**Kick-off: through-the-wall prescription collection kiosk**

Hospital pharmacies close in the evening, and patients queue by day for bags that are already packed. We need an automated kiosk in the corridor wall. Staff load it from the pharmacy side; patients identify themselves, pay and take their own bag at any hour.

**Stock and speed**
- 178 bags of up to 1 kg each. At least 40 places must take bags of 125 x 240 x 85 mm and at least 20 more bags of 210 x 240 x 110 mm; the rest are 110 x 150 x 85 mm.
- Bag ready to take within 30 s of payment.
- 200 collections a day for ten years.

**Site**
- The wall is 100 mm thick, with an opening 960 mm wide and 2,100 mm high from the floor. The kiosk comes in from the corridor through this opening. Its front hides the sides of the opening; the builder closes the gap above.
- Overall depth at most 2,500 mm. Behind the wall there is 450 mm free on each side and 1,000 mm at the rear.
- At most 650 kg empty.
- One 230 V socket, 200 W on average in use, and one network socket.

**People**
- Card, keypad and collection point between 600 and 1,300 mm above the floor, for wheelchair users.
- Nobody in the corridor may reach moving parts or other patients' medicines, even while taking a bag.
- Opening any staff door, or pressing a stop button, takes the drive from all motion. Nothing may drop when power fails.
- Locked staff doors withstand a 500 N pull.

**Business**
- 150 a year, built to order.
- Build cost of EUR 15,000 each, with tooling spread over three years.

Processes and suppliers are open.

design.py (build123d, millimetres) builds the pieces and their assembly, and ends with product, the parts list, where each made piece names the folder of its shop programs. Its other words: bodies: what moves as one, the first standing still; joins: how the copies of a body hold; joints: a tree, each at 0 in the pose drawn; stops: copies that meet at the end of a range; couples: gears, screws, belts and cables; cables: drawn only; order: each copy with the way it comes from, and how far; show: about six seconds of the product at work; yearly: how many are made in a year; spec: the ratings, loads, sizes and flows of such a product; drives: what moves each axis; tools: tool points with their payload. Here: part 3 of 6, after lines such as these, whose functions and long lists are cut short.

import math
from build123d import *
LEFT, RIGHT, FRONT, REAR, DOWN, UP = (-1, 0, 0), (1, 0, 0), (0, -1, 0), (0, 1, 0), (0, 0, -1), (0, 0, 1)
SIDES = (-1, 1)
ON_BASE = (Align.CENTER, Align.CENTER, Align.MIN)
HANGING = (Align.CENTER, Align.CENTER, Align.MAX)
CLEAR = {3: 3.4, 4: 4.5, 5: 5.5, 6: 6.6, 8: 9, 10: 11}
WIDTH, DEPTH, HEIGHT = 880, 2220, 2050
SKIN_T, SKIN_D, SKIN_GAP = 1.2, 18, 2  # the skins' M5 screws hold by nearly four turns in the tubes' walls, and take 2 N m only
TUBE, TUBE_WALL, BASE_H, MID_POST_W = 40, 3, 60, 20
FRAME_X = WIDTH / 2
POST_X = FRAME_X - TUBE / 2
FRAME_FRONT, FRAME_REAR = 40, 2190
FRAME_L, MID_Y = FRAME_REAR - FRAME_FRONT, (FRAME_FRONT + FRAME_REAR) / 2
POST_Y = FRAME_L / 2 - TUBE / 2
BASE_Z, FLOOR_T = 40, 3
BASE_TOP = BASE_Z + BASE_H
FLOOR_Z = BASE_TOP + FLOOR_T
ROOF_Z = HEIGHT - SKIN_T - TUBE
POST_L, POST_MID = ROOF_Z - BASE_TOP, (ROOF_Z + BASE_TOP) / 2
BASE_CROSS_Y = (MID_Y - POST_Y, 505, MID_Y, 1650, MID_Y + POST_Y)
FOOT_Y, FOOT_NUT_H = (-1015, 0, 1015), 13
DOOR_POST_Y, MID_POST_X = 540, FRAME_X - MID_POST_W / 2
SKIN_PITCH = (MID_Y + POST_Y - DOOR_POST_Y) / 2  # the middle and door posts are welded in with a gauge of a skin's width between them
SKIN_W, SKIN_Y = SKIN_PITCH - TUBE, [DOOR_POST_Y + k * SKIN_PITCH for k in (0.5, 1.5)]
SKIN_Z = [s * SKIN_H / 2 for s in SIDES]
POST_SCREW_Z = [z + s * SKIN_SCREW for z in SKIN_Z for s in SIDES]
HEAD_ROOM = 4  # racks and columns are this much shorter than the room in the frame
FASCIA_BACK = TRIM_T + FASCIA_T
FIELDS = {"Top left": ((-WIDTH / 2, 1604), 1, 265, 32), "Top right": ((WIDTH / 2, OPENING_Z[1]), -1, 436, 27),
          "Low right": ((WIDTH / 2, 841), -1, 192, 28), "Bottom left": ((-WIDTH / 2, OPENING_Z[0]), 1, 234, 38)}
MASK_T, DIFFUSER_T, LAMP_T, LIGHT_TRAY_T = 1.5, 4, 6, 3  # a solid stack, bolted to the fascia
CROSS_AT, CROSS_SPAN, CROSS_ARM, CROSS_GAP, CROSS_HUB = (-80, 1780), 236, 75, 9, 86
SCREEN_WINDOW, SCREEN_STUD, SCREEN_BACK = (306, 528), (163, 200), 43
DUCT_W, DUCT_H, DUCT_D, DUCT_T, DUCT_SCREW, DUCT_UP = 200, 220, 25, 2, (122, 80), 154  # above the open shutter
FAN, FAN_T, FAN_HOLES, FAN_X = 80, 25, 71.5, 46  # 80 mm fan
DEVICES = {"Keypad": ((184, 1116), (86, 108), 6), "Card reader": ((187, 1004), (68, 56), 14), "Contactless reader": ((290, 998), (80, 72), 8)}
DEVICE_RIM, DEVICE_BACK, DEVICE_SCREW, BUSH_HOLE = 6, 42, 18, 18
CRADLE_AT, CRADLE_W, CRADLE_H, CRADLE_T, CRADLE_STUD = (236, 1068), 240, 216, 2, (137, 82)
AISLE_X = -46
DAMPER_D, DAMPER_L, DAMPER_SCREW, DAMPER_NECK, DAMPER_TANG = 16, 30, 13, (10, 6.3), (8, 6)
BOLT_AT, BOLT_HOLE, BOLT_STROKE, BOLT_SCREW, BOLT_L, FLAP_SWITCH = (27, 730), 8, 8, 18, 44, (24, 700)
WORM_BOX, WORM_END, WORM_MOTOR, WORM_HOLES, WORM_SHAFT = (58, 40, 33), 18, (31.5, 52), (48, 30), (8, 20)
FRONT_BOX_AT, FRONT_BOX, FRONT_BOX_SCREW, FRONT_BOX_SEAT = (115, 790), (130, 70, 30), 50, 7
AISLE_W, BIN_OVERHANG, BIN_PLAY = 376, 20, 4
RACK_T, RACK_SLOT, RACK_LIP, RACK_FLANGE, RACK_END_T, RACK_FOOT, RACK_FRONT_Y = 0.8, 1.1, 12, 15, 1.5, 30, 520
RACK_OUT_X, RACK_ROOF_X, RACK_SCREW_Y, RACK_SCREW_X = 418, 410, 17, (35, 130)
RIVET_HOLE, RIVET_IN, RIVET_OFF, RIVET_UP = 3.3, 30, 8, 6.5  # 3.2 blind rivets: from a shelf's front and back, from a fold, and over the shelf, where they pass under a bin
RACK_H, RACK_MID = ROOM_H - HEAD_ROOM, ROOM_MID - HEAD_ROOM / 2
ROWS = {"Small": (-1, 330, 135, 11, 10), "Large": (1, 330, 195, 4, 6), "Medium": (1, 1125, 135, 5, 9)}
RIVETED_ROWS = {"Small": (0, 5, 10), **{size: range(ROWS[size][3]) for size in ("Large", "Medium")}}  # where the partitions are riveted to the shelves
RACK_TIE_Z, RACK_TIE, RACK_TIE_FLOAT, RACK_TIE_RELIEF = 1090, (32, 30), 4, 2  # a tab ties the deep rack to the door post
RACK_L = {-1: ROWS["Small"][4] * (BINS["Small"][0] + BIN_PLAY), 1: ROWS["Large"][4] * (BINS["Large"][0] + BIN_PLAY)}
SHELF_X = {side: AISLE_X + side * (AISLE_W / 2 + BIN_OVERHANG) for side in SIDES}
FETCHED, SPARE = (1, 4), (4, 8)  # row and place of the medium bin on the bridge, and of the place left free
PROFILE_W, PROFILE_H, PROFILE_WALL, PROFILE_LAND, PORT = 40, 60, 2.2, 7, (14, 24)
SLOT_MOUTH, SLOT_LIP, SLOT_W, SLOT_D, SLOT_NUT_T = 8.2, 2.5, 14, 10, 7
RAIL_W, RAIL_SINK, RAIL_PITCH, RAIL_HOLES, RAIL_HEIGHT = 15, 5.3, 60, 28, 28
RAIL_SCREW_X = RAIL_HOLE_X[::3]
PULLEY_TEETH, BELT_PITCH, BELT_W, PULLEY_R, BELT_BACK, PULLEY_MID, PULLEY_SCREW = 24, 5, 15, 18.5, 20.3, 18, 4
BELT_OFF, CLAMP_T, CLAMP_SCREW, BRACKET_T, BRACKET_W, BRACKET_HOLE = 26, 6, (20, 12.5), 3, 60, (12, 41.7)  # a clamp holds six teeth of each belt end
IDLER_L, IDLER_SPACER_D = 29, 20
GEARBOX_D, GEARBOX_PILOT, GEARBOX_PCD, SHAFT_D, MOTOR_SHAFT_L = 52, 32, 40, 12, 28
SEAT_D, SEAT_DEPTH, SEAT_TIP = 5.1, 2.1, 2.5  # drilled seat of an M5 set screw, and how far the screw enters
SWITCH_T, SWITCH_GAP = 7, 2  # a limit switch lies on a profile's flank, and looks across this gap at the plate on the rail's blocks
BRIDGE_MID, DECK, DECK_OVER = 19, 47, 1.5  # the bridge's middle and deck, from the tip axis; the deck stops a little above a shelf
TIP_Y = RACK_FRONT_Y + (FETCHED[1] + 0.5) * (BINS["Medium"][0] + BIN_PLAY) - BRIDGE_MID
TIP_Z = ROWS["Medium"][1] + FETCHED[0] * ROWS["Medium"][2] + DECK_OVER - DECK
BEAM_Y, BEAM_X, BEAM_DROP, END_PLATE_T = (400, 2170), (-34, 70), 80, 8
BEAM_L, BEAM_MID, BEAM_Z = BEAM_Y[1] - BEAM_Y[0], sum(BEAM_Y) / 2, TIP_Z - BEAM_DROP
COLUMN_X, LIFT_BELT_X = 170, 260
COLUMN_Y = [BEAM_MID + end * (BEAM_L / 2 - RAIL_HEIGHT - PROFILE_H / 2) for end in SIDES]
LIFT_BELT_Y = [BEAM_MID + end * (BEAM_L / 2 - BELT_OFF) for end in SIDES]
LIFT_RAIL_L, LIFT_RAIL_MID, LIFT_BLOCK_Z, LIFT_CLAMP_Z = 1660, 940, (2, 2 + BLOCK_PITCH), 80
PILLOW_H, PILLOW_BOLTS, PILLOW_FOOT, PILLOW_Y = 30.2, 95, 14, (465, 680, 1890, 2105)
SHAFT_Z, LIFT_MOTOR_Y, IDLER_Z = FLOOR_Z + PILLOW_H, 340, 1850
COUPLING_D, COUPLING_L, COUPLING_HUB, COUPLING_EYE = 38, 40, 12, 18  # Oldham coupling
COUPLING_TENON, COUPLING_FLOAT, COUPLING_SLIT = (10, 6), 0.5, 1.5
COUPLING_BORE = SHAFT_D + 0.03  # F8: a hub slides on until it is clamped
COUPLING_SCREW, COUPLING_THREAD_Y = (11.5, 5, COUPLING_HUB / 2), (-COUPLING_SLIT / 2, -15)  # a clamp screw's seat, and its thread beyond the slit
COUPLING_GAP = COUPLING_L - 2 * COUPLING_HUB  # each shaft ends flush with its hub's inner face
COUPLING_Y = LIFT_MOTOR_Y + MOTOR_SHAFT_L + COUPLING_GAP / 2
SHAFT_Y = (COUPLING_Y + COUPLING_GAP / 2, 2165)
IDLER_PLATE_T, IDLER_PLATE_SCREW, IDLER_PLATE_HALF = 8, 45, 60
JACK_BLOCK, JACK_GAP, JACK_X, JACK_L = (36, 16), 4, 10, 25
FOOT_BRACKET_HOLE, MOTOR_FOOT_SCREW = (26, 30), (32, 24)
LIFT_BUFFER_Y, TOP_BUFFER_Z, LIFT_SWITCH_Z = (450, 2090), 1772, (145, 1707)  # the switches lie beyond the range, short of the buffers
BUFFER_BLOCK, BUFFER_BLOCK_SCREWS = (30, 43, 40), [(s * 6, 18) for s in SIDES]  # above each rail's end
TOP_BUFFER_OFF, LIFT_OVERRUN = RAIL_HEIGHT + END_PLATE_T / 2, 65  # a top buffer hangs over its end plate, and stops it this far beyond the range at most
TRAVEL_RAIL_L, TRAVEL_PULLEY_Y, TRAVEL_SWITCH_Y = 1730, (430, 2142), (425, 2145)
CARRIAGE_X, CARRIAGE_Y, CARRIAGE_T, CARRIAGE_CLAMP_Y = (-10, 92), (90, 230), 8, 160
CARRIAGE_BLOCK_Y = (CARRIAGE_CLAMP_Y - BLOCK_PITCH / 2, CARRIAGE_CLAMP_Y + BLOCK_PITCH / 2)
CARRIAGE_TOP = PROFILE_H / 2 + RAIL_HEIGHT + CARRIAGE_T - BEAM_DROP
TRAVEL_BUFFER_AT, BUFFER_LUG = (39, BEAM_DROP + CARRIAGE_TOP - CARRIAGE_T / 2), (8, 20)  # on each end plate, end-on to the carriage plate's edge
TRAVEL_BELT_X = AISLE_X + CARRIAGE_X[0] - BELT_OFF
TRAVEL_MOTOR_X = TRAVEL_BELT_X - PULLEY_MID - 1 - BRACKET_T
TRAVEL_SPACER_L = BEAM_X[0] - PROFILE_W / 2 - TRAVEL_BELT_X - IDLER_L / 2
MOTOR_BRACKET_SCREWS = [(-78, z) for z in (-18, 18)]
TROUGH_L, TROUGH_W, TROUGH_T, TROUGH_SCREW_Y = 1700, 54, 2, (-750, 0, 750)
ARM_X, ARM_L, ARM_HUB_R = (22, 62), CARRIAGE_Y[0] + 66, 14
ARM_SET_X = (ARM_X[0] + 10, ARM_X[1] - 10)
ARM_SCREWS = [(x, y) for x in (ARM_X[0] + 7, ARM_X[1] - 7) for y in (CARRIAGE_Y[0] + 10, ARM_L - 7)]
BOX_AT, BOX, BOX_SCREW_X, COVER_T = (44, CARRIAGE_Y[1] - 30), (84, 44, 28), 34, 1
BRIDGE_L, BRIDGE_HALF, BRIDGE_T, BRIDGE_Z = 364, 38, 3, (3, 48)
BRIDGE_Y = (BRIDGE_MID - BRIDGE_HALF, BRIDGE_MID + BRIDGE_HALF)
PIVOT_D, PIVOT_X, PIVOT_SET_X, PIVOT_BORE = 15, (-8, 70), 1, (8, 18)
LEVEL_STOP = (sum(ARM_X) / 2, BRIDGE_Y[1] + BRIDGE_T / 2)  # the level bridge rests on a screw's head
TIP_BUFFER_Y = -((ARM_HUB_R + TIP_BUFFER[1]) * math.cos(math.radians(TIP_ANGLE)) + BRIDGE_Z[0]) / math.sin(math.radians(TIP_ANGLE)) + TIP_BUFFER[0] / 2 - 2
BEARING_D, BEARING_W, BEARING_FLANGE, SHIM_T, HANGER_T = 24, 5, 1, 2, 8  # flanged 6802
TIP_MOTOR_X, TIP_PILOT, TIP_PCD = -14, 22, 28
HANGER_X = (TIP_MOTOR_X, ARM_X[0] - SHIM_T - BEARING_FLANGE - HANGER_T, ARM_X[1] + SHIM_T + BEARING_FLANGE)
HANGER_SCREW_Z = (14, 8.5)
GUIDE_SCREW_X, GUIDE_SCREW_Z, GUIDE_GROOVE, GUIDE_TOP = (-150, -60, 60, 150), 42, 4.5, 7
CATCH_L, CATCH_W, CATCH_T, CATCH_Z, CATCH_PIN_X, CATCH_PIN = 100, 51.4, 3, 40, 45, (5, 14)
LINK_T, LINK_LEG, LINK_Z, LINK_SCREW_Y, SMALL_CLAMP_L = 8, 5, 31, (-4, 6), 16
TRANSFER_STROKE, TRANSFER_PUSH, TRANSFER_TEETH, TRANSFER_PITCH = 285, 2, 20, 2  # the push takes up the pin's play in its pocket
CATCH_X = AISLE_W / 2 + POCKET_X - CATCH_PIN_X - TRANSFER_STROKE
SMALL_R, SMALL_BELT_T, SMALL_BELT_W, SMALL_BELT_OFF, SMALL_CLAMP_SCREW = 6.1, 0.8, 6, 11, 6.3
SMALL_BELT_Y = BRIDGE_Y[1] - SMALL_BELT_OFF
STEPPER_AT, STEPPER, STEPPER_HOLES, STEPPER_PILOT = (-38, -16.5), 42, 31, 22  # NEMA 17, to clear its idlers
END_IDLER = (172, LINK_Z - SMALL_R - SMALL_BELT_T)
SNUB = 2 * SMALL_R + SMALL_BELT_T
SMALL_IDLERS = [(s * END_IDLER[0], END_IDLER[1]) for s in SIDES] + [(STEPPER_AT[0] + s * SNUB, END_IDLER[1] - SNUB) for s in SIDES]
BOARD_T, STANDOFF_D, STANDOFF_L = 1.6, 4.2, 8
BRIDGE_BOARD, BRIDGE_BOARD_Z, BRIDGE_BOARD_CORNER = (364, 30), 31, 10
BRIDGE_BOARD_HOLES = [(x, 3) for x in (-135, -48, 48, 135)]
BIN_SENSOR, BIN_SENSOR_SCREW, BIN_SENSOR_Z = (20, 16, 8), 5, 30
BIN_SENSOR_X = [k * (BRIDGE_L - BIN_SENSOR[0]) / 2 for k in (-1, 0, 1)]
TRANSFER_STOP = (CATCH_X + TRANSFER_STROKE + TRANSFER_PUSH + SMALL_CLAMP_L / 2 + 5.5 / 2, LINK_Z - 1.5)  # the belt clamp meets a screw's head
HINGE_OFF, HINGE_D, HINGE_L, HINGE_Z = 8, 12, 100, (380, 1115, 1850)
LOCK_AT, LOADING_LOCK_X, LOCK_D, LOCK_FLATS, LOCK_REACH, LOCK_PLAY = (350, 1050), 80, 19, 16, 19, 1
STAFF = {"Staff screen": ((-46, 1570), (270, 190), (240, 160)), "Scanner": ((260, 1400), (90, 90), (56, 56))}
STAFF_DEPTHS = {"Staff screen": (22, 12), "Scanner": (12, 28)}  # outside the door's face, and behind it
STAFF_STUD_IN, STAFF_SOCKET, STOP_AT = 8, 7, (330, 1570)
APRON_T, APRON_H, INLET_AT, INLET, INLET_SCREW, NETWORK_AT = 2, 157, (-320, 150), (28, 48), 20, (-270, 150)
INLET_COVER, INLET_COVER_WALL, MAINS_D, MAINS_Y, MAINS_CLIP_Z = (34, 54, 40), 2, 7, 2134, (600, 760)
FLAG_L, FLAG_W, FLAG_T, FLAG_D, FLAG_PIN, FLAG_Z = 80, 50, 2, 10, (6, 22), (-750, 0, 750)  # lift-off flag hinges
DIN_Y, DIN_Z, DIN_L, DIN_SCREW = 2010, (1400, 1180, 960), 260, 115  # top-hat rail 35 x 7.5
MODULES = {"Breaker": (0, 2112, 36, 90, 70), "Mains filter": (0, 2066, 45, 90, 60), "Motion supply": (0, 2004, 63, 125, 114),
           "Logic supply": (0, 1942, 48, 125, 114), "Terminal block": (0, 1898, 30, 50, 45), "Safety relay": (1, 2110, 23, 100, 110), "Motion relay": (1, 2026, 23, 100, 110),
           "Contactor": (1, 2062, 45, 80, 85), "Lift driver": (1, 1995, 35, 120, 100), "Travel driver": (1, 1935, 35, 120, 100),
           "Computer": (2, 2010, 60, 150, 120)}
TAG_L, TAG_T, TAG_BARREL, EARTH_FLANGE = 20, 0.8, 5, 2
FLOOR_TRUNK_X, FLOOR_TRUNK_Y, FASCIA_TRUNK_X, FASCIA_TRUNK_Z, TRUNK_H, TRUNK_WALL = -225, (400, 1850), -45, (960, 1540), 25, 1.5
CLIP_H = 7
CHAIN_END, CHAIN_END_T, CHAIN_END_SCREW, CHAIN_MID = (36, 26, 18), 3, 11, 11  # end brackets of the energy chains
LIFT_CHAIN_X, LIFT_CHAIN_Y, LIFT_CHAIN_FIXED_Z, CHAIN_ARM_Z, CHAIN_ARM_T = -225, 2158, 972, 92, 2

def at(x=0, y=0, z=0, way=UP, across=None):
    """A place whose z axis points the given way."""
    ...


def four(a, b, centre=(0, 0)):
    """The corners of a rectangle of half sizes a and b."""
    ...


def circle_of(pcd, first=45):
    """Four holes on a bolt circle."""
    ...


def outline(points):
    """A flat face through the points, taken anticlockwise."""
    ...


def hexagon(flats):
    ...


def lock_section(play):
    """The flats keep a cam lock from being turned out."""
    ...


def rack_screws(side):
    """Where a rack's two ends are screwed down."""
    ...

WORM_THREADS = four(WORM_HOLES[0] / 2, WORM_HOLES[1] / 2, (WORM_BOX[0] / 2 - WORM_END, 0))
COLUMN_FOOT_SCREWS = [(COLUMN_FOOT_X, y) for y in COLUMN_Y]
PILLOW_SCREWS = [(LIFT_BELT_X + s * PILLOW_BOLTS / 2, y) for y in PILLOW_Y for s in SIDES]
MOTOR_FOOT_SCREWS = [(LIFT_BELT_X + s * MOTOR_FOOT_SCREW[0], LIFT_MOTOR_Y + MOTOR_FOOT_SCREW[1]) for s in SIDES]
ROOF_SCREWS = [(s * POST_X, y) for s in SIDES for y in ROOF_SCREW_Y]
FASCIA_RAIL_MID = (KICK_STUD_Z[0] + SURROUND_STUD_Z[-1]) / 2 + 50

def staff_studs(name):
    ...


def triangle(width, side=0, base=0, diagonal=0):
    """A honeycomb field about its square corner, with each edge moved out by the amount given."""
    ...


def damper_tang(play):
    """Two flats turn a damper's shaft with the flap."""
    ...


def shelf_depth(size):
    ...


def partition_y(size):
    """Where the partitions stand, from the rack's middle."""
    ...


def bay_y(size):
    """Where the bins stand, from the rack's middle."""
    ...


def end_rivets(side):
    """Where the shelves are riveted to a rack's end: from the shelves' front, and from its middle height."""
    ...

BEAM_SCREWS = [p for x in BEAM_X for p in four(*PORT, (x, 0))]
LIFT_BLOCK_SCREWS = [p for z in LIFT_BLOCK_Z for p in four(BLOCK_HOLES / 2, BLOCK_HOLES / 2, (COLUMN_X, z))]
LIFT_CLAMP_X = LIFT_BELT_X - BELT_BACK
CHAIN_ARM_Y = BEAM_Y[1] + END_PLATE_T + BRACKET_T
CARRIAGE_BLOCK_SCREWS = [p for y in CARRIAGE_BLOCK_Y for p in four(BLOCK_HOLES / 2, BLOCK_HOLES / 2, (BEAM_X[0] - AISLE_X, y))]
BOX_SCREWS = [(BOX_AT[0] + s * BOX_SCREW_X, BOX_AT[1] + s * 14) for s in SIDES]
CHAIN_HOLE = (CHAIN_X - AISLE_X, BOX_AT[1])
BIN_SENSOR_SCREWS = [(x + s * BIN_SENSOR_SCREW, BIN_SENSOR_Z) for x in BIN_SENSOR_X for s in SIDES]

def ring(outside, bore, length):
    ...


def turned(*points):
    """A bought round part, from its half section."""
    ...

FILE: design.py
def brushless_gear_motor(gearbox, motor, rear):
    with BuildPart() as case:
        Cylinder(GEARBOX_PILOT / 2, 2.5, align=ON_BASE)
        Cylinder(GEARBOX_D / 2, gearbox, align=HANGING)
        with BuildSketch(Plane.XY.offset(-gearbox)):
            RectangleRounded(57, 57, 10)
        extrude(amount=-motor)
        with Locations((0, 0, -gearbox - motor)):
            Cylinder(25, rear, align=HANGING)  # encoder, and brake if it has one
        Hole(SHAFT_D / 2 + 0.05, 20)
        with Locations(*circle_of(GEARBOX_PCD)):
            Hole(5 / 2, 10)
    return case.part


def motor_shaft(d, inside, length, flat):
    """Output shaft with a flat toward +x."""
    with BuildPart() as shaft:
        add(turned((0, -inside), (d / 2, -inside), (d / 2, length - 0.5), (d / 2 - 0.5, length), (0, length)))
        with Locations((d / 2 - flat, 0, 4)):
            Box(d, d, length, align=(Align.MIN, Align.CENTER, Align.MIN), mode=Mode.SUBTRACT)
    return shaft.part


def make_coupling():
    """One of the Oldham coupling's two hubs: a screw draws its slit shut on the shaft, and its tenon slides in the disc."""
    x, seat, z = COUPLING_SCREW
    with BuildPart() as hub:
        add(ring(COUPLING_D, COUPLING_BORE, COUPLING_HUB))
        chamfer(hub.edges().filter_by(GeomType.CIRCLE).group_by(Axis.Z)[0].sort_by(SortBy.RADIUS)[0], 1)  # leads the sawn shaft in
        with BuildSketch(Plane.XY.offset(COUPLING_HUB)):
            Circle(COUPLING_D / 2)
            Rectangle(COUPLING_TENON[0], 2 * COUPLING_D, mode=Mode.INTERSECT)
            Circle(SHAFT_D / 2, mode=Mode.SUBTRACT)
        extrude(amount=COUPLING_TENON[1])
        Box(COUPLING_D, COUPLING_SLIT, COUPLING_HUB, align=(Align.MIN, Align.CENTER, Align.MIN), mode=Mode.SUBTRACT)
        with Locations(at(x, COUPLING_D / 2, z, REAR)):
            CounterBoreHole(CLEAR[5] / 2, 10 / 2, COUPLING_D / 2 - seat, COUPLING_D / 2)
            Hole(5 / 2, COUPLING_D)  # M5
    return hub.part


def make_coupling_disc():
    """Its two slots cross, so it passes the torque and lets the shafts stand out of line."""
    (w, depth), half = COUPLING_TENON, COUPLING_GAP / 2 - COUPLING_FLOAT
    with BuildPart() as disc:
        Cylinder(COUPLING_D / 2, 2 * half)
        Hole(COUPLING_EYE / 2)
        with Locations(at(0, 0, -half, DOWN, RIGHT), at(0, 0, half, UP, REAR)):
            Box(w, 2 * COUPLING_D, depth, align=HANGING, mode=Mode.SUBTRACT)
    return disc.part


def make_pillow_block():
    with BuildPart() as housing:
        with BuildSketch():
            RectangleRounded(127, 38, 8)
            with Locations(*[(s * PILLOW_BOLTS / 2, 0) for s in SIDES]):
                Circle(CLEAR[10] / 2, mode=Mode.SUBTRACT)
        extrude(amount=PILLOW_FOOT)
        with Locations(at(0, 0, PILLOW_H, REAR)):
            Cylinder(29, 22)
            Cylinder(14.1, 40, mode=Mode.SUBTRACT)
    return housing.part


def make_pillow_block_ring():
    with BuildPart() as inner:
        add(turned((6, -12), (14, -12), (14, 20), (6, 20)))
        with Locations(at(14, 0, 15.5, RIGHT)):
            Hole(5 / 2, 10)
    return inner.part


def make_slot_switch():
    face = PROFILE_H / 2 + RAIL_HEIGHT - SWITCH_GAP
    with BuildPart() as switch:
        extrude(Plane.YZ * outline([(-6.7, -7.3), (6.7, -7.3), (6.7, -SLOT_LIP), (3.9, -SLOT_LIP), (3.9, 0), (face, 0), (face, SWITCH_T), (-8, SWITCH_T), (-8, 0), (-3.9, 0),
                                    (-3.9, -SLOT_LIP), (-6.7, -SLOT_LIP)]), amount=8, both=True)
    return switch.part


def make_transfer_motor():
    length = 34
    with BuildPart() as case:
        with BuildSketch() as flange:
            Rectangle(STEPPER, STEPPER)
            chamfer(flange.vertices(), 4.5)
        extrude(amount=-length)
        with Locations((0, 0, -length)):
            Box(30, 30, 8, align=HANGING)  # encoder
        Cylinder(STEPPER_PILOT / 2, 2, align=ON_BASE)
        Hole(5 / 2 + 0.05, 15)
        with Locations(*four(STEPPER_HOLES / 2, STEPPER_HOLES / 2)):
            Hole(3 / 2, 4.5)
    return case.part


def make_shutter_motor():
    (l, w, h), (d, length) = WORM_BOX, WORM_MOTOR
    with BuildPart() as case:
        with Locations((l / 2 - WORM_END, 0, -h)):
            add(slab(l, w, h, 3))
        with Locations(at(l - WORM_END, 0, -h / 2, RIGHT)):
            Cylinder(d / 2, length, align=ON_BASE)
        Cylinder(13 / 2, 1, align=ON_BASE)
        Hole(WORM_SHAFT[0] / 2 + 0.05, h - 3)
        with Locations(*WORM_THREADS):
            Hole(4 / 2, 6)
    return case.part


def make_flap_damper():
    with BuildPart() as case:
        add(slab(2 * DAMPER_SCREW + 8, 10, 2, 3))
        Cylinder(DAMPER_D / 2, DAMPER_L, align=ON_BASE)
        Hole(DAMPER_TANG[0] / 2 + 0.05, DAMPER_L - 4)
        with Locations(*[(s * DAMPER_SCREW, 0) for s in SIDES]):
            Hole(CLEAR[3] / 2, 3)
    return case.part


def make_flap_damper_shaft():
    (d, neck), r = DAMPER_NECK, DAMPER_TANG[0] / 2
    with BuildPart() as shaft:
        add(turned((0, -neck), (d / 2, -neck), (d / 2, -0.1), (r, -0.1), (r, DAMPER_L - 4.1), (0, DAMPER_L - 4.1)))
        extrude(Plane.XY.offset(-neck) * damper_tang(0), amount=-5)
    return shaft.part


def make_bin_sensor():
    """Its lens is on top, at one end."""
    l, h, t = BIN_SENSOR
    with BuildPart() as sensor:
        with BuildSketch(Plane.XZ):
            RectangleRounded(l, h, 1)
            with Locations(*[(s * BIN_SENSOR_SCREW, 0) for s in SIDES]):
                Circle(CLEAR[3] / 2, mode=Mode.SUBTRACT)
        extrude(amount=t / 2, both=True)
        with Locations((l / 2 - 2.5, 0, h / 2)):
            Hole(2.5 / 2, 0.5)
    return sensor.part


def make_tip_motor():
    with BuildPart() as case:
        add(turned((0, -150), (16, -150), (16, -136), (17.8, -136), (17.8, -40), (18, -40), (18, 0), (TIP_PILOT / 2, 0), (TIP_PILOT / 2, 2.5), (0, 2.5)))
        Hole(PIVOT_BORE[0] / 2 + 0.05, 15)
        with Locations(*circle_of(TIP_PCD, 0)):
            Hole(3 / 2, 7)
    return case.part


def make_small_pulley():
    with BuildPart() as pulley:
        add(turned((2.5, 0), (8, 0), (8, 7.4), (SMALL_R, 7.4), (SMALL_R, 14.6), (8, 14.6), (8, 16), (2.5, 16)))
        with BuildSketch(Plane.XY.offset(7.4)):
            with PolarLocations(SMALL_R - 0.2, TRANSFER_TEETH):
                Circle(0.55)
        extrude(amount=7.2, mode=Mode.SUBTRACT)
        with Locations(at(8, 0, 3.7, RIGHT)):
            Hole(3 / 2, 7)
    return pulley.part


def make_small_idler_stud():
    with BuildPart() as stud:
        add(turned((0, -6), (2, -6), (2, 0), (3.5, 0), (3.5, 6.5), (2, 6.5), (2, 15.5), (3.5, 15.5), (3.5, 18), (0, 18)))
        extrude(Plane.XY.offset(18) * hexagon(2.5), amount=-2, mode=Mode.SUBTRACT)
    return stud.part


def make_small_idler_wheel():
    return turned((2.05, 6.6), (9, 6.6), (9, 7.6), (SMALL_R, 7.6), (SMALL_R, 14.4), (9, 14.4), (9, 15.4), (2.05, 15.4))


def transfer_loop(r):
    """What the belt encloses at r from its pulleys' axes: it dips between two idlers to the motor."""
    (x, z), top = STEPPER_AT, END_IDLER[1]
    with BuildSketch() as loop:
        with Locations((0, top)):
            SlotCenterToCenter(2 * END_IDLER[0], 2 * r)
        with Locations((x, (z + top - r) / 2)):
            SlotCenterToCenter(top - r - z, 2 * r, rotation=90)
        fillet([loop.vertices().sort_by_distance((x + s * r, top - r, 0))[0] for s in SIDES], SNUB - r)
    return loop.sketch


def make_transfer_belt():
    with BuildPart() as belt:
        extrude(Plane.XZ * transfer_loop(SMALL_R + SMALL_BELT_T), amount=SMALL_BELT_W / 2, both=True)
        extrude(Plane.XZ * transfer_loop(SMALL_R), amount=SMALL_BELT_W / 2, both=True, mode=Mode.SUBTRACT)
    return belt.part


def make_carriage_distributor():
    with BuildPart() as box:
        Box(*BOX, align=ON_BASE)
        with Locations(*[(x - BOX_AT[0], y - BOX_AT[1]) for x, y in BOX_SCREWS]):
            Hole(CLEAR[4] / 2)
        with Locations(at(CHAIN_HOLE[0] - BOX_AT[0], 0, 0, DOWN), at(-BOX[0] / 2, 0, BOX[2] / 2, LEFT)):
            Box(16, 10, 8, mode=Mode.SUBTRACT)  # keyed sockets
    return box.part


def make_distributor_lamps():
    with BuildPart() as lamps:
        with Locations(*[at(BOX[0] / 2, s * 8, BOX[2] / 2, RIGHT) for s in SIDES]):
            Cylinder(4, 4, align=ON_BASE)
    return lamps.part


def make_touchscreen():
    with BuildPart() as screen:
        with Locations(at(0, FASCIA_BACK, 0, REAR)):
            Box(350, 570, 1.5, align=ON_BASE)
            Box(300, 530, SCREEN_BACK - FASCIA_BACK, align=ON_BASE)
        with Locations(*[at(x, FASCIA_BACK, z, REAR) for x, z in four(*SCREEN_STUD)]):
            Hole(CLEAR[4] / 2, 3)
        with Locations(*[at(x, SCREEN_BACK, z, REAR) for x, z in four(*DUCT_SCREW, (0, DUCT_UP))]):
            Hole(4 / 2, 8)
        with Locations(at(0, SCREEN_BACK, -250, REAR)):
            Box(90, 14, 16, mode=Mode.SUBTRACT)  # sockets for supply, video and touch
    return screen.part


def slab(w, h, t, r=0):
    """A bought plate, standing on z = 0."""
    with BuildPart() as part:
        with BuildSketch():
            RectangleRounded(w, h, r) if r else Rectangle(w, h)
        extrude(amount=t)
    return part.part


def make_fan():
    with BuildPart() as fan:
        add(slab(FAN, FAN, FAN_T, 4))
        Hole(FAN / 2 - 2)
        with Locations(*four(FAN_HOLES / 2, FAN_HOLES / 2)):
            Hole(4.3 / 2)
        Cylinder(15, FAN_T, align=ON_BASE)
        Box(FAN - 2, 4, 2, align=ON_BASE)
        Box(4, FAN - 2, 2, align=ON_BASE)
        with Locations((0, 0, 14)):
            with PolarLocations(24, 7):
                Box(24, 20, 1.2, rotation=(40, 0, 0))
    return fan.part


KEYPAD_DISPLAY, KEYPAD_DISPLAY_AT, KEY_PITCH, CONTACTLESS_PAD = (58, 30), (-5, 33), (17, 15), (56, 50)
READER_LAMP, READER_LAMP_AT = (8, 6), (-20, 20)


def payment_device(name):
    """Seen from the front, z toward the user."""
    _, (w, h), proud = DEVICES[name]
    with BuildPart() as device:
        add(slab(w, h, proud, 4))
        chamfer(device.faces().sort_by(Axis.Z)[-1].edges(), 1.5)
        with Locations((0, 0, -DEVICE_BACK)):
            add(slab(w - 2 * DEVICE_RIM, h - 2 * DEVICE_RIM, DEVICE_BACK, 2))
            Box(12, 8, 12, mode=Mode.SUBTRACT)  # keyed socket
            with Locations(*[(s * DEVICE_SCREW, 0) for s in SIDES]):
                Hole(4 / 2, 8)
        with Locations((0, 0, proud)):
            if name == "Keypad":
                with Locations(KEYPAD_DISPLAY_AT):
                    Box(*KEYPAD_DISPLAY, 2, mode=Mode.SUBTRACT)
            elif name == "Card reader":
                Box(55, 2, 60, mode=Mode.SUBTRACT)  # slot for an ISO 7810 card
                Cylinder(11, 2 * proud - 6, mode=Mode.SUBTRACT)  # room for the fingers
                with Locations(READER_LAMP_AT):
                    Box(*READER_LAMP, 2, mode=Mode.SUBTRACT)
            else:
                Box(*CONTACTLESS_PAD, 2, mode=Mode.SUBTRACT)
    return device.part


def make_keypad_keys():
    with BuildPart() as keys:
        with BuildSketch():
            with Locations((-10, -19)):
                with GridLocations(*KEY_PITCH, 3, 4):
                    RectangleRounded(12, 10, 1.5)
            with Locations((28, -19)):
                with GridLocations(*KEY_PITCH, 1, 4):
                    RectangleRounded(14, 10, 1.5)
        extrude(amount=1.5)
    return keys.part


def staff_unit(name, window):
    (_, bezel, body), (proud, deep) = STAFF[name], STAFF_DEPTHS[name]
    with BuildPart() as unit:
        add(slab(*bezel, proud, 6))
        with Locations((0, 0, -deep)):
            add(slab(*body, deep, 2))
        with Locations(at(-body[0] / 2, 0, -STAFF_SOCKET, LEFT)):
            Box(14, 6, 8, mode=Mode.SUBTRACT)  # keyed socket
        with Locations(*staff_studs(name)):
            Cylinder(4 / 2, 10, align=HANGING)
        with Locations((0, 0, proud)):
            Box(*window, 2, mode=Mode.SUBTRACT)
    return unit.part


def make_solenoid():
    with BuildPart() as coil:
        add(slab(48, 25, 2, 4))
        Cylinder(12.4, BOLT_L, align=ON_BASE)
        Hole(6.1 / 2, 36)
        with Locations(*[(s * BOLT_SCREW, 0) for s in SIDES]):
            Hole(CLEAR[3] / 2, 3)
    return coil.part


def hinge_half(moving):
    with BuildPart() as half:
        with BuildSketch():
            Circle(HINGE_D / 2)
            Rectangle(HINGE_OFF, 6, rotation=0 if moving else -90, align=(Align.MIN, Align.CENTER))
        extrude(amount=HINGE_L / 2 if moving else -HINGE_L / 2)
        if moving:
            Hole(6.1 / 2, 20)
        else:
            Cylinder(6 / 2, 18, align=ON_BASE)
    return half.part


def flag_hinge_half(moving, side):
    """Its leaf lies on the cabinet's side: the upper one on the door, the lower one, with the pin, on the post."""
    r, way, (pin, lift) = FLAG_D / 2, 1 if moving else -1, FLAG_PIN
    with BuildPart() as half:
        with BuildSketch():
            Circle(r)
            with Locations((side * (FLAG_T / 2 - r), -way * FLAG_W / 4)):
                Rectangle(FLAG_T, FLAG_W / 2)
        extrude(amount=way * FLAG_L / 2)
        if moving:
            Hole((pin + 0.1) / 2)
        else:
            Cylinder(pin / 2, lift, align=ON_BASE)
    return half.part


def make_lock_body():
    with BuildPart() as body:
        add(turned((0, 0), (11.5, 0), (10.5, 3), (0, 3)))
        extrude(lock_section(0), amount=-16)
        Hole(6.05)
    return body.part


def make_lock_cam():
    with BuildPart() as cam:
        add(turned((0, -LOCK_REACH), (6, -LOCK_REACH), (6, 3), (0, 3)))
        with BuildSketch(Plane.XY.offset(-LOCK_REACH)):
            with Locations((13.5, 0)):
                SlotOverall(43, 16)
        extrude(amount=-2.5)
        with Locations((0, 0, 3)):
            Box(1.6, 7, 20, mode=Mode.SUBTRACT)
    return cam.part


def make_mains_inlet():
    with BuildPart() as inlet:
        add(slab(50, 56, 3, 4))
        Box(INLET[0] - 0.5, INLET[1] - 0.5, 25, align=HANGING)
        with Locations((0, -10, 3)):
            Box(24, 16, 32, mode=Mode.SUBTRACT)
        with Locations((0, 14, 3)):
            Box(18, 12, 6)
        with Locations(*[(s * INLET_SCREW, 0) for s in SIDES]):
            Hole(CLEAR[3] / 2, 4)
    return inlet.part


def make_inlet_cover():
    """Shuts in the inlet's terminals, and grips the lead that leaves by its top."""
    (w, h, d), t = INLET_COVER, INLET_COVER_WALL
    with BuildPart() as cover:
        add(slab(50, h + 2, 4, 4))
        add(slab(w, h, d, 3))
        with Locations(at(0, h / 2, d - 12, REAR)):
            Cylinder(7, 10, align=ON_BASE)
            Hole(MAINS_D / 2, 12)
        add(slab(w - 2 * t, h - 2 * t, d - t, 1), mode=Mode.SUBTRACT)
        with Locations(at(-w / 2, 0, 10, LEFT)):
            Hole(3.2 / 2, 4)  # for the earth lead
        with Locations(*[(s * INLET_SCREW, 0) for s in SIDES]):
            Hole(3 / 2, 5)
    return cover.part


def make_network_socket():
    with BuildPart() as socket:
        add(turned((0, -25), (11, -25), (11, 0), (14, 0), (14, 3), (0, 3)))
        with Locations((0, 0, 3), (0, 0, -25)):
            Box(12, 8, 20, mode=Mode.SUBTRACT)
    return socket.part


def make_top_hat_rail():
    with BuildPart() as rail:
        half = [(13.5, 0), (13.5, 6.5), (17.5, 6.5), (17.5, 7.5), (12.5, 7.5), (12.5, 1)]
        extrude(Plane.YZ * outline(half + [(-y, z) for y, z in half[::-1]]), amount=DIN_L / 2, both=True)
        with Locations(*[(s * DIN_SCREW, 0) for s in SIDES]):
            Hole(CLEAR[5] / 2, 2)
    return rail.part


def rail_module(name):
    """A unit that clips on a top-hat rail, with a terminal step above and below."""
    w, h, d = MODULES[name][2:]
    half = [(17.6, 7.5), (17.6, 6.5), (13.7, 6.5), (13.7, 3), (h / 2, 3), (h / 2, d - 16), (h / 2 - 10, d - 16), (h / 2 - 10, d)]
    with BuildPart() as unit:
        extrude(Plane.YZ * outline(half + [(-y, z) for y, z in half[::-1]]), amount=w / 2, both=True)
    return unit.part


def make_front_distributor():
    with BuildPart() as box:
        add(slab(*FRONT_BOX, 3))
        with Locations(*[(s * FRONT_BOX_SCREW, 0, FRONT_BOX[2]) for s in SIDES]):
            CounterBoreHole(CLEAR[4] / 2, 9 / 2, FRONT_BOX[2] - FRONT_BOX_SEAT)
        with Locations(*[(0, s * FRONT_BOX[1] / 2, FRONT_BOX[2] / 2) for s in SIDES]):
            Box(FRONT_BOX[0] - 10, 8, 12, mode=Mode.SUBTRACT)  # rows of keyed sockets
    return box.part


def trunking(width, length):
    with BuildPart() as duct:
        Box(length, width, TRUNK_H, align=ON_BASE)
        with Locations((0, 0, TRUNK_H / 2)):
            Box(length, width - 2 * TRUNK_WALL, TRUNK_H - 2 * TRUNK_WALL, mode=Mode.SUBTRACT)
    return duct.part


def make_chain_end():
    with BuildPart() as bracket:
        Box(*CHAIN_END, align=ON_BASE)
        with Locations((0, 0, CHAIN_END_T)):
            Box(CHAIN_END[0], CHAIN_END[1] - 3, CHAIN_END[2], align=ON_BASE, mode=Mode.SUBTRACT)
        with Locations(*[(s * CHAIN_END_SCREW, 0) for s in SIDES]):
            Hole(CLEAR[4] / 2, 5)
    return bracket.part


def led_sheet(field):
    """A solid edge-lit sheet, cut to the shape of its field: it lights the whole of it evenly, and backs the diffuser."""
    with BuildPart() as sheet:
        with BuildSketch(Plane.XZ):
            if field == "Cross":
                Rectangle(CROSS_SPAN, CROSS_ARM)
                Rectangle(CROSS_ARM, CROSS_SPAN)
            else:
                add(outline(triangle(FIELDS[field][2])))
        extrude(amount=LAMP_T)
    return sheet.part


def make_cable_clip():
    with BuildPart() as clip:
        add(slab(25, 20, 2, 2))
        Box(8, 20, 2 * CLIP_H - 1, align=ON_BASE)
        with Locations((0, 0, CLIP_H)):
            Box(8, 17, 9, mode=Mode.SUBTRACT)
    return clip.part


def make_cable_bush():
    r = BUSH_HOLE / 2
    return turned((r - 1.5, -CRADLE_T), (r, -CRADLE_T), (r, 0), (r + 1.5, 0), (r + 1.5, 1.5), (r - 1.5, 1.5))


def make_earth_tag():
    with BuildPart() as tag:
        Cylinder(6, TAG_T, align=ON_BASE)
        Box(TAG_L, 4, TAG_T, align=(Align.MIN, Align.CENTER, Align.MIN))
        with Locations(at(TAG_L, 0, TAG_BARREL / 2 + 0.1, LEFT)):
            Cylinder(TAG_BARREL / 2, 11, align=ON_BASE)
        Hole(6.4 / 2)
    return tag.part


def make_barrel_sensor():
    return turned((0, -26), (6, -26), (6, 0), (8, 0), (8, 2), (0, 2))


# Where every copy stands

AT, PLACE = {}, {}


def use(piece, *places):
    """Notes copies of a piece at the places, and gives their names."""
    first = len(AT.setdefault(piece, []))
    AT[piece] += places
    names = [f"{piece}-{first + k + 1}" for k in range(len(places))]
    PLACE.update(zip(names, places))
    return names


def placed(piece, shape):
    return [place * shape for place in AT[piece]]


def behind(piece, points, y, way=REAR):
    """Copies on a plane parallel to the front."""
    return use(piece, *[at(x, y, z, way) for x, z in points])


def set_screw_at(place, length, tip):
    """An M5 set screw on the place's x axis, its tip that far from the shaft's middle."""
    return use(f"Set screw M5x{length}", place * at(tip + length, 0, 0, RIGHT))


IN_SEAT, ON_FLAT, ON_ROUND = (10, SHAFT_D / 2 - SEAT_TIP), (8, SHAFT_D / 2 - 1), (8, SHAFT_D / 2)


def pulley_with_screws(place, first):
    """A 24-tooth pulley: its first set screw carries the torque, the second takes up the play."""
    hub = place * Pos(0, 0, PULLEY_SCREW)
    return use("Timing pulley", place), set_screw_at(hub, *first) + set_screw_at(hub * Rot(0, 0, 90), *ON_ROUND)


def chain_end(place, sheet=0):
    """An energy chain's end bracket, its screws, and their nuts if it stands on sheet of that thickness."""
    holes = [place * Pos(s * CHAIN_END_SCREW, 0, 0) for s in SIDES]
    return (use("Chain end", place), use("Button screw M4x10", *[p * Pos(0, 0, CHAIN_END_T) for p in holes]),
            use("Flange nut M4", *[p * at(0, 0, -sheet, DOWN) for p in holes if sheet]))


def earth_tags(place, *ways):
    """A tag for each way, under a serrated nut."""
    return (use("Earth tag", *[Location(Plane((place * Pos(0, 0, k * TAG_T)).position, x_dir=way, z_dir=place.z_axis.direction)) for k, way in enumerate(ways)]),
            use("Flange nut M6", place * Pos(0, 0, len(ways) * TAG_T)))


def earth_screw(place, t, *ways):
    """A screw of its own through bare sheet t thick."""
    return (use("Button screw M6x12", place * at(0, 0, -t, DOWN)), *earth_tags(place, *ways))


def earth_stud(place, *ways):
    """On painted sheet: a welded stud, whose flange is capped while the sheet is coated."""
    return (use("Earth stud", place), *earth_tags(place * Pos(0, 0, EARTH_FLANGE), *ways))


def belt_grip(place):
    """Bracket, toothed clamp, the clamp's screws, the bracket's screws and the clamp's nuts."""
    return (use("Belt bracket", place), use("Belt clamp", place),
            use("Cap screw M4x16", *[place * at(x, y, -CLAMP_T, DOWN) for x, y in four(*CLAMP_SCREW)]),
            use("Button screw M4x10", *[place * at(s * BRACKET_HOLE[0], BELT_OFF - BRACKET_T, BRACKET_HOLE[1], FRONT) for s in SIDES]),
            use("Flange nut M4", *[place * Pos(x, y, BRACKET_T) for x, y in four(*CLAMP_SCREW)]))


HANDS = {-1: "Left", 1: "Right"}
HAND = {-1: Rot(0, 0, 180), 1: Location()}
TURNED_OVER = {-1: Rot(0, 180, 0), 1: Location()}

# Frame
base_rails = use("Base rail", *[Pos(s * POST_X, MID_Y, BASE_Z + BASE_H / 2) * HAND[s] for s in SIDES])
base_members = use("Base cross member", *[Pos(0, y, BASE_Z + BASE_H / 2) for y in BASE_CROSS_Y])
FEET = [(s * POST_X, MID_Y + y) for s in SIDES for y in FOOT_Y]
foot_nuts = use("Weld nut M16", *[at(x, y, BASE_Z, DOWN) for x, y in FEET])
feet = use("Levelling foot", *[Pos(x, y, 0) for x, y in FEET])
floor = use("Floor", Pos(0, 0, BASE_TOP))
floor_nuts = (use("Weld nut M10", *[at(x, y, BASE_TOP, DOWN) for x, y in PILLOW_SCREWS])
              + use("Weld nut M6", *[at(x, y, BASE_TOP, DOWN) for x, y in COLUMN_FOOT_SCREWS + MOTOR_FOOT_SCREWS]))
posts = [use(f"{kind} post", Pos(x, y, POST_MID))[0] for kind, (x, y) in zip(("Corner", "Hinge", "Corner", "Lock"), four(POST_X, POST_Y, (0, MID_Y)))]
FLANK = {s: Pos(0, 0, POST_MID) * TURNED_OVER[s] for s in SIDES}  # the left side's pieces are the right side's, turned over
door_posts = use("Door post", *[FLANK[s] * Pos(MID_POST_X, DOOR_POST_Y, 0) for s in SIDES])
middle_posts = use("Middle post", *[FLANK[s] * Pos(MID_POST_X, DOOR_POST_Y + SKIN_PITCH, 0) for s in SIDES])
jambs = use("Door jamb", *FLANK.values())
roof_rails = use("Roof rail", *[Pos(s * POST_X, MID_Y, ROOF_Z + TUBE / 2) * HAND[s] for s in SIDES])
roof_members = use("Roof cross member", *[Pos(0, y, ROOF_Z + TUBE / 2) for y in (MID_Y - POST_Y, COLUMN_Y[0], MID_Y, COLUMN_Y[1], MID_Y + POST_Y)])
fascia_rails = use("Fascia rail", *[Pos(0, 0, FASCIA_RAIL_MID) * TURNED_OVER[s] for s in SIDES])
keeper = use("Keeper", Location())
apron = use("Apron", Pos(0, FRAME_REAR, 0))
skins = {s: use("Side skin", *[FLANK[s] * Pos(FRAME_X, y, s * z) * Rot(0, 0, -90) for y in SKIN_Y for z in SKIN_Z]) for s in SIDES}
skin_screws = use("Button screw M5x8", *[at(s * MID_POST_X, y + end * (SKIN_W / 2 - SKIN_T), POST_MID + z, (0, -end, 0)) for s in SIDES for y in SKIN_Y for end in SIDES for z in POST_SCREW_Z])
roof_skins = use("Roof skin", *[Pos(0, MID_Y, HEIGHT) * HAND[s] for s in SIDES])
roof_screws = use("Button screw M5x8", *[at(x, MID_Y + s * y, HEIGHT) for s in SIDES for x, y in ROOF_SCREWS])

# Racks and bins
shelves, partitions, partition_rivets, bins, rack_ends, shelf_rivets, rack_shims, rack_fixings, resting = {}, {}, {}, {}, {}, {}, {}, {}, []

for size, (side, lowest, pitch, rows, _) in ROWS.items():
    rack = Pos(SHELF_X[side], RACK_FRONT_Y + RACK_L[side] / 2, lowest) * HAND[side]
    shelves[size] = use(f"{size} shelf", *[rack * Pos(0, 0, k * pitch) for k in range(rows)])
    partitions[size] = use(f"{size} partition", *[rack * Pos(0, y, 0) for y in partition_y(size)])
    partition_rivets[size] = use("Partition rivet", *[rack * at(shelf_depth(size) + RACK_T, y + RIVET_OFF, k * pitch + RIVET_UP, RIGHT) for y in partition_y(size) for k in RIVETED_ROWS[size]])
    bins[size] = []
    for row in range(rows):
        for k, y in enumerate(bay_y(size)):
            if size != "Medium" or (row, k) not in (FETCHED, SPARE):
                bins[size] += use(f"{size} bin", rack * Pos(-BIN_OVERHANG, y, row * pitch))
                resting.append([bins[size][-1], shelves[size][row], "rests"])
RACKS = {-1: "Shallow rack", 1: "Deep rack"}
for side, name in RACKS.items():
    ends = [Pos(SHELF_X[side], y, RACK_MID) * HAND[side] for y in (RACK_FRONT_Y, RACK_FRONT_Y + RACK_L[side])]
    rack_ends[side] = use(f"{name} front end", ends[0]) + use(f"{name} rear end", ends[1])
    shelf_rivets[side] = use("Shelf rivet", *[p * at(x, side * end * RACK_END_T, z, (0, side * end, 0)) for p, end in zip(ends, SIDES) for x, z in end_rivets(side)])
    heads = [at(side * RACK_ROOF_X, y, ROOF_Z, DOWN) for _, y in rack_screws(side)[::2]]
    rack_shims[side] = use("Rack shim", *heads)
    rack_fixings[side] = (use("Button screw M5x8", *[at(x, y, FLOOR_Z + RACK_END_T) for x, y in rack_screws(side)])
                          + use("Cap screw M5x12", *[p * Pos(0, 0, HEAD_ROOM + RACK_END_T) for p in heads]))
rack_fixings[1] += use("Button screw M5x8", at(FRAME_X - MID_POST_W - RACK_END_T, DOOR_POST_Y, RACK_TIE_Z, LEFT))

# Lift: each end has a column, a belt drive and an end plate
lift_ends = {}
for end, column_y, belt_y, beam_y in zip(SIDES, COLUMN_Y, LIFT_BELT_Y, BEAM_Y):
    out, into, face, flank = (0, end, 0), (0, -end, 0), column_y + end * PROFILE_H / 2, COLUMN_X - PROFILE_W / 2
    back, rail = column_y - end * PROFILE_H / 2, at(COLUMN_X, face, LIFT_RAIL_MID, out, UP)
    feet_at = [Pos(flank, column_y, FLOOR_Z), Pos(flank, column_y, ROOF_Z) * Rot(180, 0, 0)]
    idler, top_stop = at(LIFT_BELT_X, belt_y, IDLER_Z, out), Pos(COLUMN_X, face, TOP_BUFFER_Z) * HAND[end]
    plate_y, plate_foot = back - end * IDLER_PLATE_T / 2, IDLER_Z - IDLER_PLATE_HALF
    jack_z = plate_foot - JACK_GAP - JACK_BLOCK[1] / 2
    plate_screws = [at(COLUMN_X, back, z, into, UP) for z in (jack_z, IDLER_Z - IDLER_PLATE_SCREW, IDLER_Z + IDLER_PLATE_SCREW)]
    lift_ends[end] = dict(
        column=use("Lift column", Pos(COLUMN_X, column_y, FLOOR_Z) * HAND[end]),
        rail=use("Lift rail", rail),
        blocks=use("Lift block", *[at(COLUMN_X, face, BEAM_Z + z, out, UP) for z in LIFT_BLOCK_Z]),
        rail_screws=use("Cap screw M4x16", *[rail * Pos(x, 0, RAIL_W - RAIL_SINK) for x in RAIL_SCREW_X]),
        buffer_block=use("Buffer block", top_stop * Pos(0, 0, BUFFER_BLOCK[2] / 2)),
        buffer_screws=use("Cap screw M5x50", *[top_stop * at(x, BUFFER_BLOCK[1], z, REAR) for x, z in BUFFER_BLOCK_SCREWS]),
        buffer=use("Lift buffer", top_stop * at(0, TOP_BUFFER_OFF, 0, DOWN)),
        brackets=use("Column bracket", *feet_at),
        slot_nuts=use("Slot nut M6", *[p * at(0, 0, FOOT_BRACKET_HOLE[1], LEFT, UP) for p in feet_at], *plate_screws),
        bracket_screws=use("Button screw M6x12", *[p * at(-BRACKET_T, 0, FOOT_BRACKET_HOLE[1], LEFT) for p in feet_at]),
        foot_screws=use("Button screw M6x12", *[p * at(-FOOT_BRACKET_HOLE[0], 0, BRACKET_T) for p in feet_at]),
        idler_plate=use("Idler plate", Pos(COLUMN_X, plate_y, IDLER_Z)),
        jack=use("Jack block", Pos(COLUMN_X, plate_y, jack_z)),
        jack_screws=use(f"Cap screw M4x{JACK_L}", *[at(COLUMN_X + s * JACK_X, plate_y, plate_foot - JACK_L, DOWN) for s in SIDES]),
        plate_screws=use("Cap screw M6x16", *[p * Pos(0, 0, IDLER_PLATE_T) for p in plate_screws]),
        spacer=use("Lift idler spacer", at(LIFT_BELT_X, back, IDLER_Z, out)),
        sleeve=use("Idler sleeve", idler), wheel=use("Idler wheel", idler),
        axle=use("Cap screw M8x100", idler * Pos(0, 0, IDLER_L / 2)),
        axle_nut=use("Nyloc nut M8", at(LIFT_BELT_X, back - end * IDLER_PLATE_T, IDLER_Z, into)),
        pulley=pulley_with_screws(at(LIFT_BELT_X, belt_y + end * PULLEY_MID, SHAFT_Z, into, UP), IN_SEAT),
        belt=use("Lift belt", at(LIFT_BELT_X, belt_y, SHAFT_Z, REAR, UP)),
        plate=use("End plate", Pos(0, beam_y + end * END_PLATE_T / 2, BEAM_Z)),
        grip=belt_grip(at(LIFT_CLAMP_X, belt_y, BEAM_Z + LIFT_CLAMP_Z, LEFT, (0, 0, end))),
        block_screws=use("Cap screw M4x12", *[at(x, beam_y + end * END_PLATE_T, BEAM_Z + z, out) for x, z in LIFT_BLOCK_SCREWS]),
        beam_screws=use("Button screw M5x20", *[at(x, beam_y + end * END_PLATE_T, BEAM_Z + z, out) for x, z in BEAM_SCREWS]))
PILLOWS = [at(LIFT_BELT_X, y, SHAFT_Z, REAR if y < BEAM_MID else FRONT, across) for y, across in zip(PILLOW_Y, (UP, LEFT, LEFT, UP))]
pillows, pillow_rings = use("Pillow block", *[Pos(LIFT_BELT_X, y, FLOOR_Z) for y in PILLOW_Y]), use("Pillow block ring", *PILLOWS)
ring_screws = [set_screw_at(p * Pos(0, 0, 15.5), *ON_ROUND) for p in PILLOWS]
pillow_screws = use("Cap screw M10x30", *[at(x, y, FLOOR_Z + PILLOW_FOOT) for x, y in PILLOW_SCREWS])
cross_shaft = use("Cross shaft", at(LIFT_BELT_X, SHAFT_Y[0], SHAFT_Z, REAR, UP))
LIFT_MOTOR = at(LIFT_BELT_X, LIFT_MOTOR_Y, SHAFT_Z, REAR, UP)
COUPLING_HUBS = [at(LIFT_BELT_X, COUPLING_Y + s * COUPLING_L / 2, SHAFT_Z, (0, -s, 0), slit) for s, slit in zip(SIDES, (UP, RIGHT))]
coupling, coupling_disc = use("Coupling", *COUPLING_HUBS), use("Coupling disc", at(LIFT_BELT_X, COUPLING_Y, SHAFT_Z, REAR, UP))
coupling_screws = use("Cap screw M5x16", *[p * at(*COUPLING_SCREW, REAR) for p in COUPLING_HUBS])  # tightened to 8 N m
lift_motor, lift_motor_shaft = use("Lift motor", LIFT_MOTOR), use("Lift motor shaft", LIFT_MOTOR)
lift_motor_bracket = use("Lift motor bracket", Pos(LIFT_BELT_X, LIFT_MOTOR_Y, FLOOR_Z))
lift_motor_screws = use("Cap screw M5x12", *[LIFT_MOTOR * Pos(x, y, BRACKET_T) for x, y in circle_of(GEARBOX_PCD)])
motor_foot_screws = use("Button screw M6x12", *[at(x, y, FLOOR_Z + BRACKET_T) for x, y in MOTOR_FOOT_SCREWS])
lift_buffers = use("Lift buffer", *[Pos(BEAM_X[0], y, FLOOR_Z) for y in LIFT_BUFFER_Y])
lift_switches = use("Limit switch", *[at(COLUMN_X - s * PROFILE_W / 2, COLUMN_Y[1], z, (-s, 0, 0), (0, 0, s)) for s, z in zip(SIDES, LIFT_SWITCH_Z)])

# Beam and travel drive
BEAM_TOP, GAP_X = BEAM_Z + PROFILE_H / 2, (BEAM_X[0] + PROFILE_W / 2, BEAM_X[1] - PROFILE_W / 2)
rail_beam = use("Rail beam", Pos(BEAM_X[0], BEAM_MID, BEAM_Z))
chain_beam = use("Chain beam", Pos(BEAM_X[1], BEAM_MID, BEAM_Z) * TURNED_OVER[-1])
trough = use("Chain trough", Pos(GAP_X[1], BEAM_MID, BEAM_Z))
trough_nuts = use("Slot nut M6", *[at(GAP_X[1], BEAM_MID + y, BEAM_Z, LEFT) for y in TROUGH_SCREW_Y])
trough_screws = use("Button screw M6x10", *[at(GAP_X[1] - TROUGH_T, BEAM_MID + y, BEAM_Z, LEFT) for y in TROUGH_SCREW_Y])
TRAVEL_RAIL = at(BEAM_X[0], BEAM_MID, BEAM_TOP, UP, REAR)
travel_rail = use("Travel rail", TRAVEL_RAIL)
travel_rail_screws = use("Cap screw M4x16", *[TRAVEL_RAIL * Pos(x, 0, RAIL_W - RAIL_SINK) for x in RAIL_SCREW_X])
travel_buffers = use("Small buffer", *[at(TRAVEL_BUFFER_AT[0], y, BEAM_Z + TRAVEL_BUFFER_AT[1], (0, -end, 0)) for end, y in zip(SIDES, BEAM_Y)])
travel_switches = use("Limit switch", *[at(GAP_X[0], y, BEAM_Z, RIGHT) for y in TRAVEL_SWITCH_Y])
TRAVEL_IDLER = at(TRAVEL_BELT_X, TRAVEL_PULLEY_Y[0], BEAM_Z, LEFT)
TRAVEL_IDLER_SEAT = TRAVEL_IDLER * Pos(0, 0, -IDLER_L / 2 - TRAVEL_SPACER_L)
travel_idler_nut, travel_spacer = use("Slot nut M8", TRAVEL_IDLER_SEAT), use("Travel idler spacer", TRAVEL_IDLER_SEAT)
travel_sleeve, travel_wheel = use("Idler sleeve", TRAVEL_IDLER), use("Idler wheel", TRAVEL_IDLER)
travel_axle = use("Cap screw M8x50", TRAVEL_IDLER * Pos(0, 0, IDLER_L / 2))
TRAVEL_MOTOR = at(TRAVEL_MOTOR_X, TRAVEL_PULLEY_Y[1], BEAM_Z, RIGHT, UP)
travel_motor, travel_motor_shaft = use("Travel motor", TRAVEL_MOTOR), use("Travel motor shaft", TRAVEL_MOTOR)
travel_motor_bracket = use("Travel motor bracket", Pos(TRAVEL_MOTOR_X, TRAVEL_PULLEY_Y[1], BEAM_Z))
travel_motor_screws = use("Cap screw M5x12", *[TRAVEL_MOTOR * Pos(x, y, BRACKET_T) for x, y in circle_of(GEARBOX_PCD)])
chain_arm = use("Chain arm", Pos(0, 0, BEAM_Z))
travel_bracket_screws = use("Button screw M5x12", *[at(x, CHAIN_ARM_Y + CHAIN_ARM_T, BEAM_Z + z, REAR) for x, z in MOTOR_BRACKET_SCREWS])  # low heads: they pass the apron
travel_pulley, travel_pulley_screws = pulley_with_screws(TRAVEL_MOTOR * Pos(0, 0, BRACKET_T + 1), ON_FLAT)
travel_belt = use("Travel belt", TRAVEL_IDLER)

# Carriage
TIP = Pos(AISLE_X, TIP_Y, TIP_Z)
travel_blocks = use("Travel block", *[at(BEAM_X[0], TIP_Y + y, BEAM_TOP, UP, REAR) for y in CARRIAGE_BLOCK_Y])
carriage_plate = use("Carriage plate", TIP * Pos(0, 0, CARRIAGE_TOP))
carriage_screws = use("Countersunk screw M4x12", *[TIP * Pos(x, y, CARRIAGE_TOP) for x, y in CARRIAGE_BLOCK_SCREWS])
travel_grip = belt_grip(at(TRAVEL_BELT_X, TIP_Y + CARRIAGE_CLAMP_Y, BEAM_Z + BELT_BACK, UP, FRONT))
arm = use("Carriage arm", TIP)
arm_screws = use("Cap screw M5x20", *[TIP * Pos(x, y, 0) for x, y in ARM_SCREWS])
DISTRIBUTOR = TIP * Pos(*BOX_AT, CARRIAGE_TOP)
distributor = use("Carriage distributor", DISTRIBUTOR) + use("Distributor lamps", DISTRIBUTOR)
cover = use("Carriage cover", DISTRIBUTOR)
cover_screws = use("Cap screw M4x35", *[TIP * Pos(x, y, CARRIAGE_TOP + BOX[2] + COVER_T) for x, y in BOX_SCREWS])
pivot = use("Pivot shaft", TIP * at(PIVOT_X[0], 0, 0, RIGHT, UP))
pivot_screws = [set_screw_at(TIP * at(x, 0, 0, RIGHT, UP), 8, PIVOT_D / 2 - SEAT_TIP) for x in ARM_SET_X]
pivot_key = set_screw_at(TIP * at(PIVOT_SET_X, 0, 0, RIGHT, UP), 5, PIVOT_BORE[0] / 2 - 1)
level_stop = use("Cap screw M3x6", TIP * Pos(*LEVEL_STOP))
tip_buffer = use("Tip buffer", TIP * at(LEVEL_STOP[0], TIP_BUFFER_Y, -ARM_HUB_R, DOWN))
ARM_FACES = [TIP * at(x, 0, 0, way) for x, way in zip(ARM_X, (LEFT, RIGHT))]
shims = use("Shim ring", *ARM_FACES)
inner_rings = use("Tip bearing inner ring", *[p * Pos(0, 0, SHIM_T) for p in ARM_FACES])

# Bridge
outer_rings = use("Tip bearing outer ring", *[p * Pos(0, 0, SHIM_T) for p in ARM_FACES])
hangers = use("Bearing hanger", *[TIP * Pos(x, 0, 0) for x in HANGER_X[1:]])
motor_hanger = use("Motor hanger", TIP * Pos(HANGER_X[0], 0, 0))
TIP_MOTOR = TIP * at(TIP_MOTOR_X, 0, 0, RIGHT, UP)
tip_motor, tip_motor_shaft = use("Tip motor", TIP_MOTOR), use("Tip motor shaft", TIP_MOTOR)
tip_motor_screws = use("Cap screw M3x12", *[TIP_MOTOR * Pos(x, y, HANGER_T) for x, y in circle_of(TIP_PCD, 0)])
bridge_front, bridge_rear = use("Bridge front", TIP * Pos(0, BRIDGE_Y[0], 0)), use("Bridge rear", TIP * Pos(0, BRIDGE_Y[1], 0))
BRIDGE_FACES = [(BRIDGE_Y[0] - BRIDGE_T, FRONT), (BRIDGE_Y[1] + BRIDGE_T, REAR)]
side_screws = [use("Button screw M4x10", *[TIP * at(x + HANGER_T / 2, y, z, way) for x in HANGER_X]) for (y, way), z in zip(BRIDGE_FACES, HANGER_SCREW_Z)]
guides = use("Bin guide", *[TIP * Pos(0, BRIDGE_MID, 0) * HAND[s] for s in SIDES])
guide_screws = [use("Tapping screw", *[TIP * at(x, y, GUIDE_SCREW_Z, way) for x in GUIDE_SCREW_X]) for y, way in BRIDGE_FACES]
BIN_SENSOR_Y = BRIDGE_Y[0] - BRIDGE_T - BIN_SENSOR[2] / 2
bin_sensors = use("Bin sensor", *[TIP * Pos(x, BIN_SENSOR_Y, BIN_SENSOR_Z) * HAND[-1 if x < 0 else 1] for x in BIN_SENSOR_X])
bin_sensor_screws = use("Cap screw M3x12", *[TIP * at(x, BIN_SENSOR_Y - BIN_SENSOR[2] / 2, z, FRONT) for x, z in BIN_SENSOR_SCREWS])
TRANSFER_MOTOR = TIP * at(STEPPER_AT[0], BRIDGE_Y[1] + BRIDGE_T, STEPPER_AT[1], FRONT, DOWN)
transfer_motor, transfer_shaft = use("Transfer motor", TRANSFER_MOTOR), use("Transfer motor shaft", TRANSFER_MOTOR)
transfer_screws = use("Cap screw M3x6", *[TRANSFER_MOTOR * Pos(x, y, BRIDGE_T) for x, y in four(STEPPER_HOLES / 2, STEPPER_HOLES / 2)])
small_pulley = use("Small pulley", TRANSFER_MOTOR * Pos(0, 0, BRIDGE_T))
small_pulley_screw = use("Set screw M3x5", TRANSFER_MOTOR * at(7, 0, BRIDGE_T + 3.7, RIGHT))
IDLER_SEATS = [TIP * at(x, BRIDGE_Y[1], z, FRONT) for x, z in SMALL_IDLERS]
small_studs, small_wheels = use("Small idler stud", *IDLER_SEATS), use("Small idler wheel", *IDLER_SEATS)
small_nuts = use("Thin nut M4", *[p * at(0, 0, -BRIDGE_T, DOWN) for p in IDLER_SEATS])
transfer_stops = use("Cap screw M3x6", *[TIP * at(s * TRANSFER_STOP[0], BRIDGE_Y[1], TRANSFER_STOP[1], FRONT) for s in SIDES])
transfer_belt = use("Transfer belt", TIP * Pos(0, SMALL_BELT_Y, 0))
BRIDGE_BOARD_AT = TIP * at(0, BRIDGE_Y[1] + STANDOFF_L, BRIDGE_BOARD_Z, REAR, LEFT)
bridge_standoffs = use("Standoff", *[BRIDGE_BOARD_AT * Pos(x, y, -STANDOFF_L) for x, y in BRIDGE_BOARD_HOLES])
bridge_board = use("Bridge board", BRIDGE_BOARD_AT)
bridge_board_screws = use("Button screw M3x8", *[BRIDGE_BOARD_AT * Pos(x, y, BOARD_T) for x, y in BRIDGE_BOARD_HOLES])
CATCH = TIP * Pos(CATCH_X, BRIDGE_MID, 0)
SMALL_CLAMP = TIP * Pos(CATCH_X, SMALL_BELT_Y, LINK_Z)
catch, link = use("Catch", CATCH * Pos(0, 0, CATCH_Z)), use("Catch link", CATCH)
catch_pins = use("Catch pin", *[CATCH * Pos(s * CATCH_PIN_X, 0, CATCH_Z) for s in SIDES])
